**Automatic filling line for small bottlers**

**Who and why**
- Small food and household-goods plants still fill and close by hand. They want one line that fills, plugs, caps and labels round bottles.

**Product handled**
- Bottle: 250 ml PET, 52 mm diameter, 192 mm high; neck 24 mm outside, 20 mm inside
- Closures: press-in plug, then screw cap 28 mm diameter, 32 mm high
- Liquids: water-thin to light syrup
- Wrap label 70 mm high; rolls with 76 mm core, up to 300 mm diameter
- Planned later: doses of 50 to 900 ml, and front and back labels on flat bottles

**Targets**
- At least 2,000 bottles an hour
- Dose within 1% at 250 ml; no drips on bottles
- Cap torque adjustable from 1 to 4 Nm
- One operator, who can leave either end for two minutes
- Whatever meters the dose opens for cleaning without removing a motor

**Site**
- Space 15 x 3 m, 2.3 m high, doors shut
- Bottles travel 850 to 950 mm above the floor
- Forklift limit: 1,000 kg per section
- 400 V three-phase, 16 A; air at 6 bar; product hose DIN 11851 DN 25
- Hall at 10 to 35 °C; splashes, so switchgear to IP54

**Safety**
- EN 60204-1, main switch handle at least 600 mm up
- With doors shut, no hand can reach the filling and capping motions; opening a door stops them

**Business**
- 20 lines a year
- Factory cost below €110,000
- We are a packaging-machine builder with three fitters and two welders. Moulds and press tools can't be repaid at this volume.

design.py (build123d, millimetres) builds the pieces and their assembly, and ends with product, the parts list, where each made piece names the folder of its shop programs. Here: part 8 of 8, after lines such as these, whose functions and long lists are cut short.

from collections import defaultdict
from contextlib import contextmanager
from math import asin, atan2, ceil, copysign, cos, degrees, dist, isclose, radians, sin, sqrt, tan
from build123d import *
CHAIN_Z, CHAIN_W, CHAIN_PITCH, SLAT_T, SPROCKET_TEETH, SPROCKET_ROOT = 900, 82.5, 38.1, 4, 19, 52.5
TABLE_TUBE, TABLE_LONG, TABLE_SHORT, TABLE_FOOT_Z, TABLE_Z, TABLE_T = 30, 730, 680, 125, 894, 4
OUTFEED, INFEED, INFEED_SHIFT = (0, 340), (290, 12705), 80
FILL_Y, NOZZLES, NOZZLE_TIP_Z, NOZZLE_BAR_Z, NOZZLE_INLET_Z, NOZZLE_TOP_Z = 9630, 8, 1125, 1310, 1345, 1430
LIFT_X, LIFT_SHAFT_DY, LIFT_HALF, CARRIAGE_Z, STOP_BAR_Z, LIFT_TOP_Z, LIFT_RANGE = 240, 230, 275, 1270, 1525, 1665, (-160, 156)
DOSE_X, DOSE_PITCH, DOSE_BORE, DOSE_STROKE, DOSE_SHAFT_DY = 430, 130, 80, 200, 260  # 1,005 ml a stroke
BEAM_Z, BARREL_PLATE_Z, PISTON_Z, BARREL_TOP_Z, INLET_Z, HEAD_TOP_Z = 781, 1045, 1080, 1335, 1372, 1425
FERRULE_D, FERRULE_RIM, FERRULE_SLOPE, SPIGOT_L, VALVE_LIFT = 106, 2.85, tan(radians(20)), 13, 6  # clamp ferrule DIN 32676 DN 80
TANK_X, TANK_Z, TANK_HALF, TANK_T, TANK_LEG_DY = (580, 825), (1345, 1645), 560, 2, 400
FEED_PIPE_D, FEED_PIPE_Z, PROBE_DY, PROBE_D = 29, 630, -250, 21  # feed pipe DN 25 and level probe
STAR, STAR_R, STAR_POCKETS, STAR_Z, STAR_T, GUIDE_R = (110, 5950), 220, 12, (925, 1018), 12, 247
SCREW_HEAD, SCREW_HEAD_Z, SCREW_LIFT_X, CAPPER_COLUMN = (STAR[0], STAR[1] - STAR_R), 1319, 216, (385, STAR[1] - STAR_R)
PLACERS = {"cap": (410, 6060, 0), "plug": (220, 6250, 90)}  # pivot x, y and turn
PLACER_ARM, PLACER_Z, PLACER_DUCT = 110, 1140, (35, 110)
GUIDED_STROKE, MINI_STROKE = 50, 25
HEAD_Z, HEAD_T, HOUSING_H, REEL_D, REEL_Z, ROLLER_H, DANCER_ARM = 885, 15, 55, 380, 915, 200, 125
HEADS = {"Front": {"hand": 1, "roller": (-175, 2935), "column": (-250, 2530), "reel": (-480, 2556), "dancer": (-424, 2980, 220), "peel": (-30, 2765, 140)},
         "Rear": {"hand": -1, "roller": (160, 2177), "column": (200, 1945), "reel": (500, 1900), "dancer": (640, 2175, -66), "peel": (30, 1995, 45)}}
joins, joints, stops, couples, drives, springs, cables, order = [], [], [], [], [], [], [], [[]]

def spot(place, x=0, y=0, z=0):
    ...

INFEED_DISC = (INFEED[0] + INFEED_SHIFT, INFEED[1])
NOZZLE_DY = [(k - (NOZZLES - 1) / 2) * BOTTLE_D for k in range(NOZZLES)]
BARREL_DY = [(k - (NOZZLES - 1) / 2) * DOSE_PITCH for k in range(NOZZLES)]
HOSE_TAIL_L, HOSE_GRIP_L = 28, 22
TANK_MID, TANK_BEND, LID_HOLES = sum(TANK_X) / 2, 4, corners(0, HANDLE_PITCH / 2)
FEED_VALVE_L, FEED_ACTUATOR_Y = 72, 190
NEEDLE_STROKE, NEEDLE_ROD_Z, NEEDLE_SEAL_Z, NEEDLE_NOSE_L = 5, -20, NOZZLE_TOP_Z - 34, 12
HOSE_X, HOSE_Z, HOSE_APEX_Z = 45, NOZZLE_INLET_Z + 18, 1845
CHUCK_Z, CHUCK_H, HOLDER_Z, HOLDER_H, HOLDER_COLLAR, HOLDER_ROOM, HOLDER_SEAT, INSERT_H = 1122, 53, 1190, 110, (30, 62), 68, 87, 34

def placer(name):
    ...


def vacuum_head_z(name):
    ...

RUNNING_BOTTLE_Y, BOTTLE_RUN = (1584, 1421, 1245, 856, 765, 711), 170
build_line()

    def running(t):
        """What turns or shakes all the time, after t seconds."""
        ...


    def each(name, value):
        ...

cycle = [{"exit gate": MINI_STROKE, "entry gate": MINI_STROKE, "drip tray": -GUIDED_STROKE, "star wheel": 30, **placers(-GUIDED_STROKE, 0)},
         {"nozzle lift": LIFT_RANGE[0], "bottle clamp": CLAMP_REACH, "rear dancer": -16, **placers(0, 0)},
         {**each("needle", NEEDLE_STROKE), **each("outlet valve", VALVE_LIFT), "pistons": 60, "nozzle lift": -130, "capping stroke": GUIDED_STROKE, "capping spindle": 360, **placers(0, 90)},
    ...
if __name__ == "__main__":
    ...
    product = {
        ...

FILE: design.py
        "tools": [{"on": "Slat chain-1", "at": [0, FILL_Y, CHAIN_Z], "payload_kg": 100},
                  {"on": "Table disc-1", "at": [*OUTFEED, TABLE_Z + TABLE_T], "payload_kg": 40},
                  {"on": "Table disc-2", "at": [*INFEED_DISC, TABLE_Z + TABLE_T], "payload_kg": 40},
                  {"on": "Nozzle bar-1", "at": [0, FILL_Y, NOZZLE_TIP_Z], "payload_kg": 5},
                  {"on": "Star plate-1", "at": [*SCREW_HEAD, STAR_Z[0]], "payload_kg": 8},
                  {"on": "Cap chuck-1", "at": [*SCREW_HEAD, CHUCK_Z], "payload_kg": 0.05},
                  *[{"on": f"Vacuum head-{k + 1}", "at": spot(placer(name), 0, -PLACER_ARM, vacuum_head_z(name)), "payload_kg": 0.05} for k, name in enumerate(PLACERS)],
                  *[{"on": f"Reel disc-{k + 1}", "at": [*head["reel"], REEL_Z], "payload_kg": 10} for k, head in enumerate(HEADS.values())]],
        "order": order[0],
        "show": [{"move": {**running(t), "running bottles": BOTTLE_RUN * t / len(cycle), **moves}, "seconds": 1, "steady": True} for t, moves in enumerate(cycle, 1)]
                + [{"move": {**each("inlet valve", 0), **{j["name"]: 100 for j in joints if j["name"].endswith("guard door")}}, "seconds": 1}],
        "spec": {"size": [13200, 2390, 2020],
                 "grams": 1750000,  # an estimate, dry
                 "volts": 400, "watts": 5500, "ip": 54,
                 "work": [{"drive": "pistons", "by": "motor", "out": "pistons", "travel": DOSE_STROKE, "newtons": 6000, "rated": 8100},
                          {"drive": "nozzle lift", "by": "motor", "out": "nozzle lift", "travel": LIFT_RANGE[1] - LIFT_RANGE[0], "newtons": 400, "rated": 1350},
                          {"drive": "capping stroke", "by": "fluid", "out": "capping stroke", "travel": GUIDED_STROKE, "newtons": 100, "rated": 225}],
                 "loads": [{"in": "Barrel-1", "bar": 4}, {"joint": "capping spindle", "newton_metres": 3}],
                 "flows": [{"of": "water", "bar": 1.5, "in": [-HOSE_X, FILL_Y + NOZZLE_DY[0], HOSE_Z + HOSE_GRIP_L], "out": [0, FILL_Y + NOZZLE_DY[0], NOZZLE_TIP_Z - 11],
                            "open": {"needle 1": NEEDLE_STROKE}, "shut": {"needle 1": 0}, "bore": 2.5},
                           {"of": "water", "bar": 1.5, "in": [TANK_X[0] - 5, FILL_Y + BARREL_DY[0], INLET_Z], "out": [DOSE_X, FILL_Y + BARREL_DY[0], HEAD_TOP_Z + 66],
                            "open": {"inlet valve 1": VALVE_LIFT, "outlet valve 1": VALVE_LIFT}, "shut": {"inlet valve 1": 0, "outlet valve 1": 0}, "bore": 2.5},
                           {"of": "water", "bar": 1, "in": [TANK_MID, FILL_Y, FEED_PIPE_Z - FEED_VALVE_L + 5], "out": [TANK_MID, FILL_Y, TANK_Z[0] - 5], "bore": 10}],
                 "mates": [["Labeller panel box-1", "22 hole"], ["Filler panel box-1", "22 hole"], ["Capping plate-1", "NEMA 34 mount"], ["Air unit-1", "G1/4 port"]]},
    }
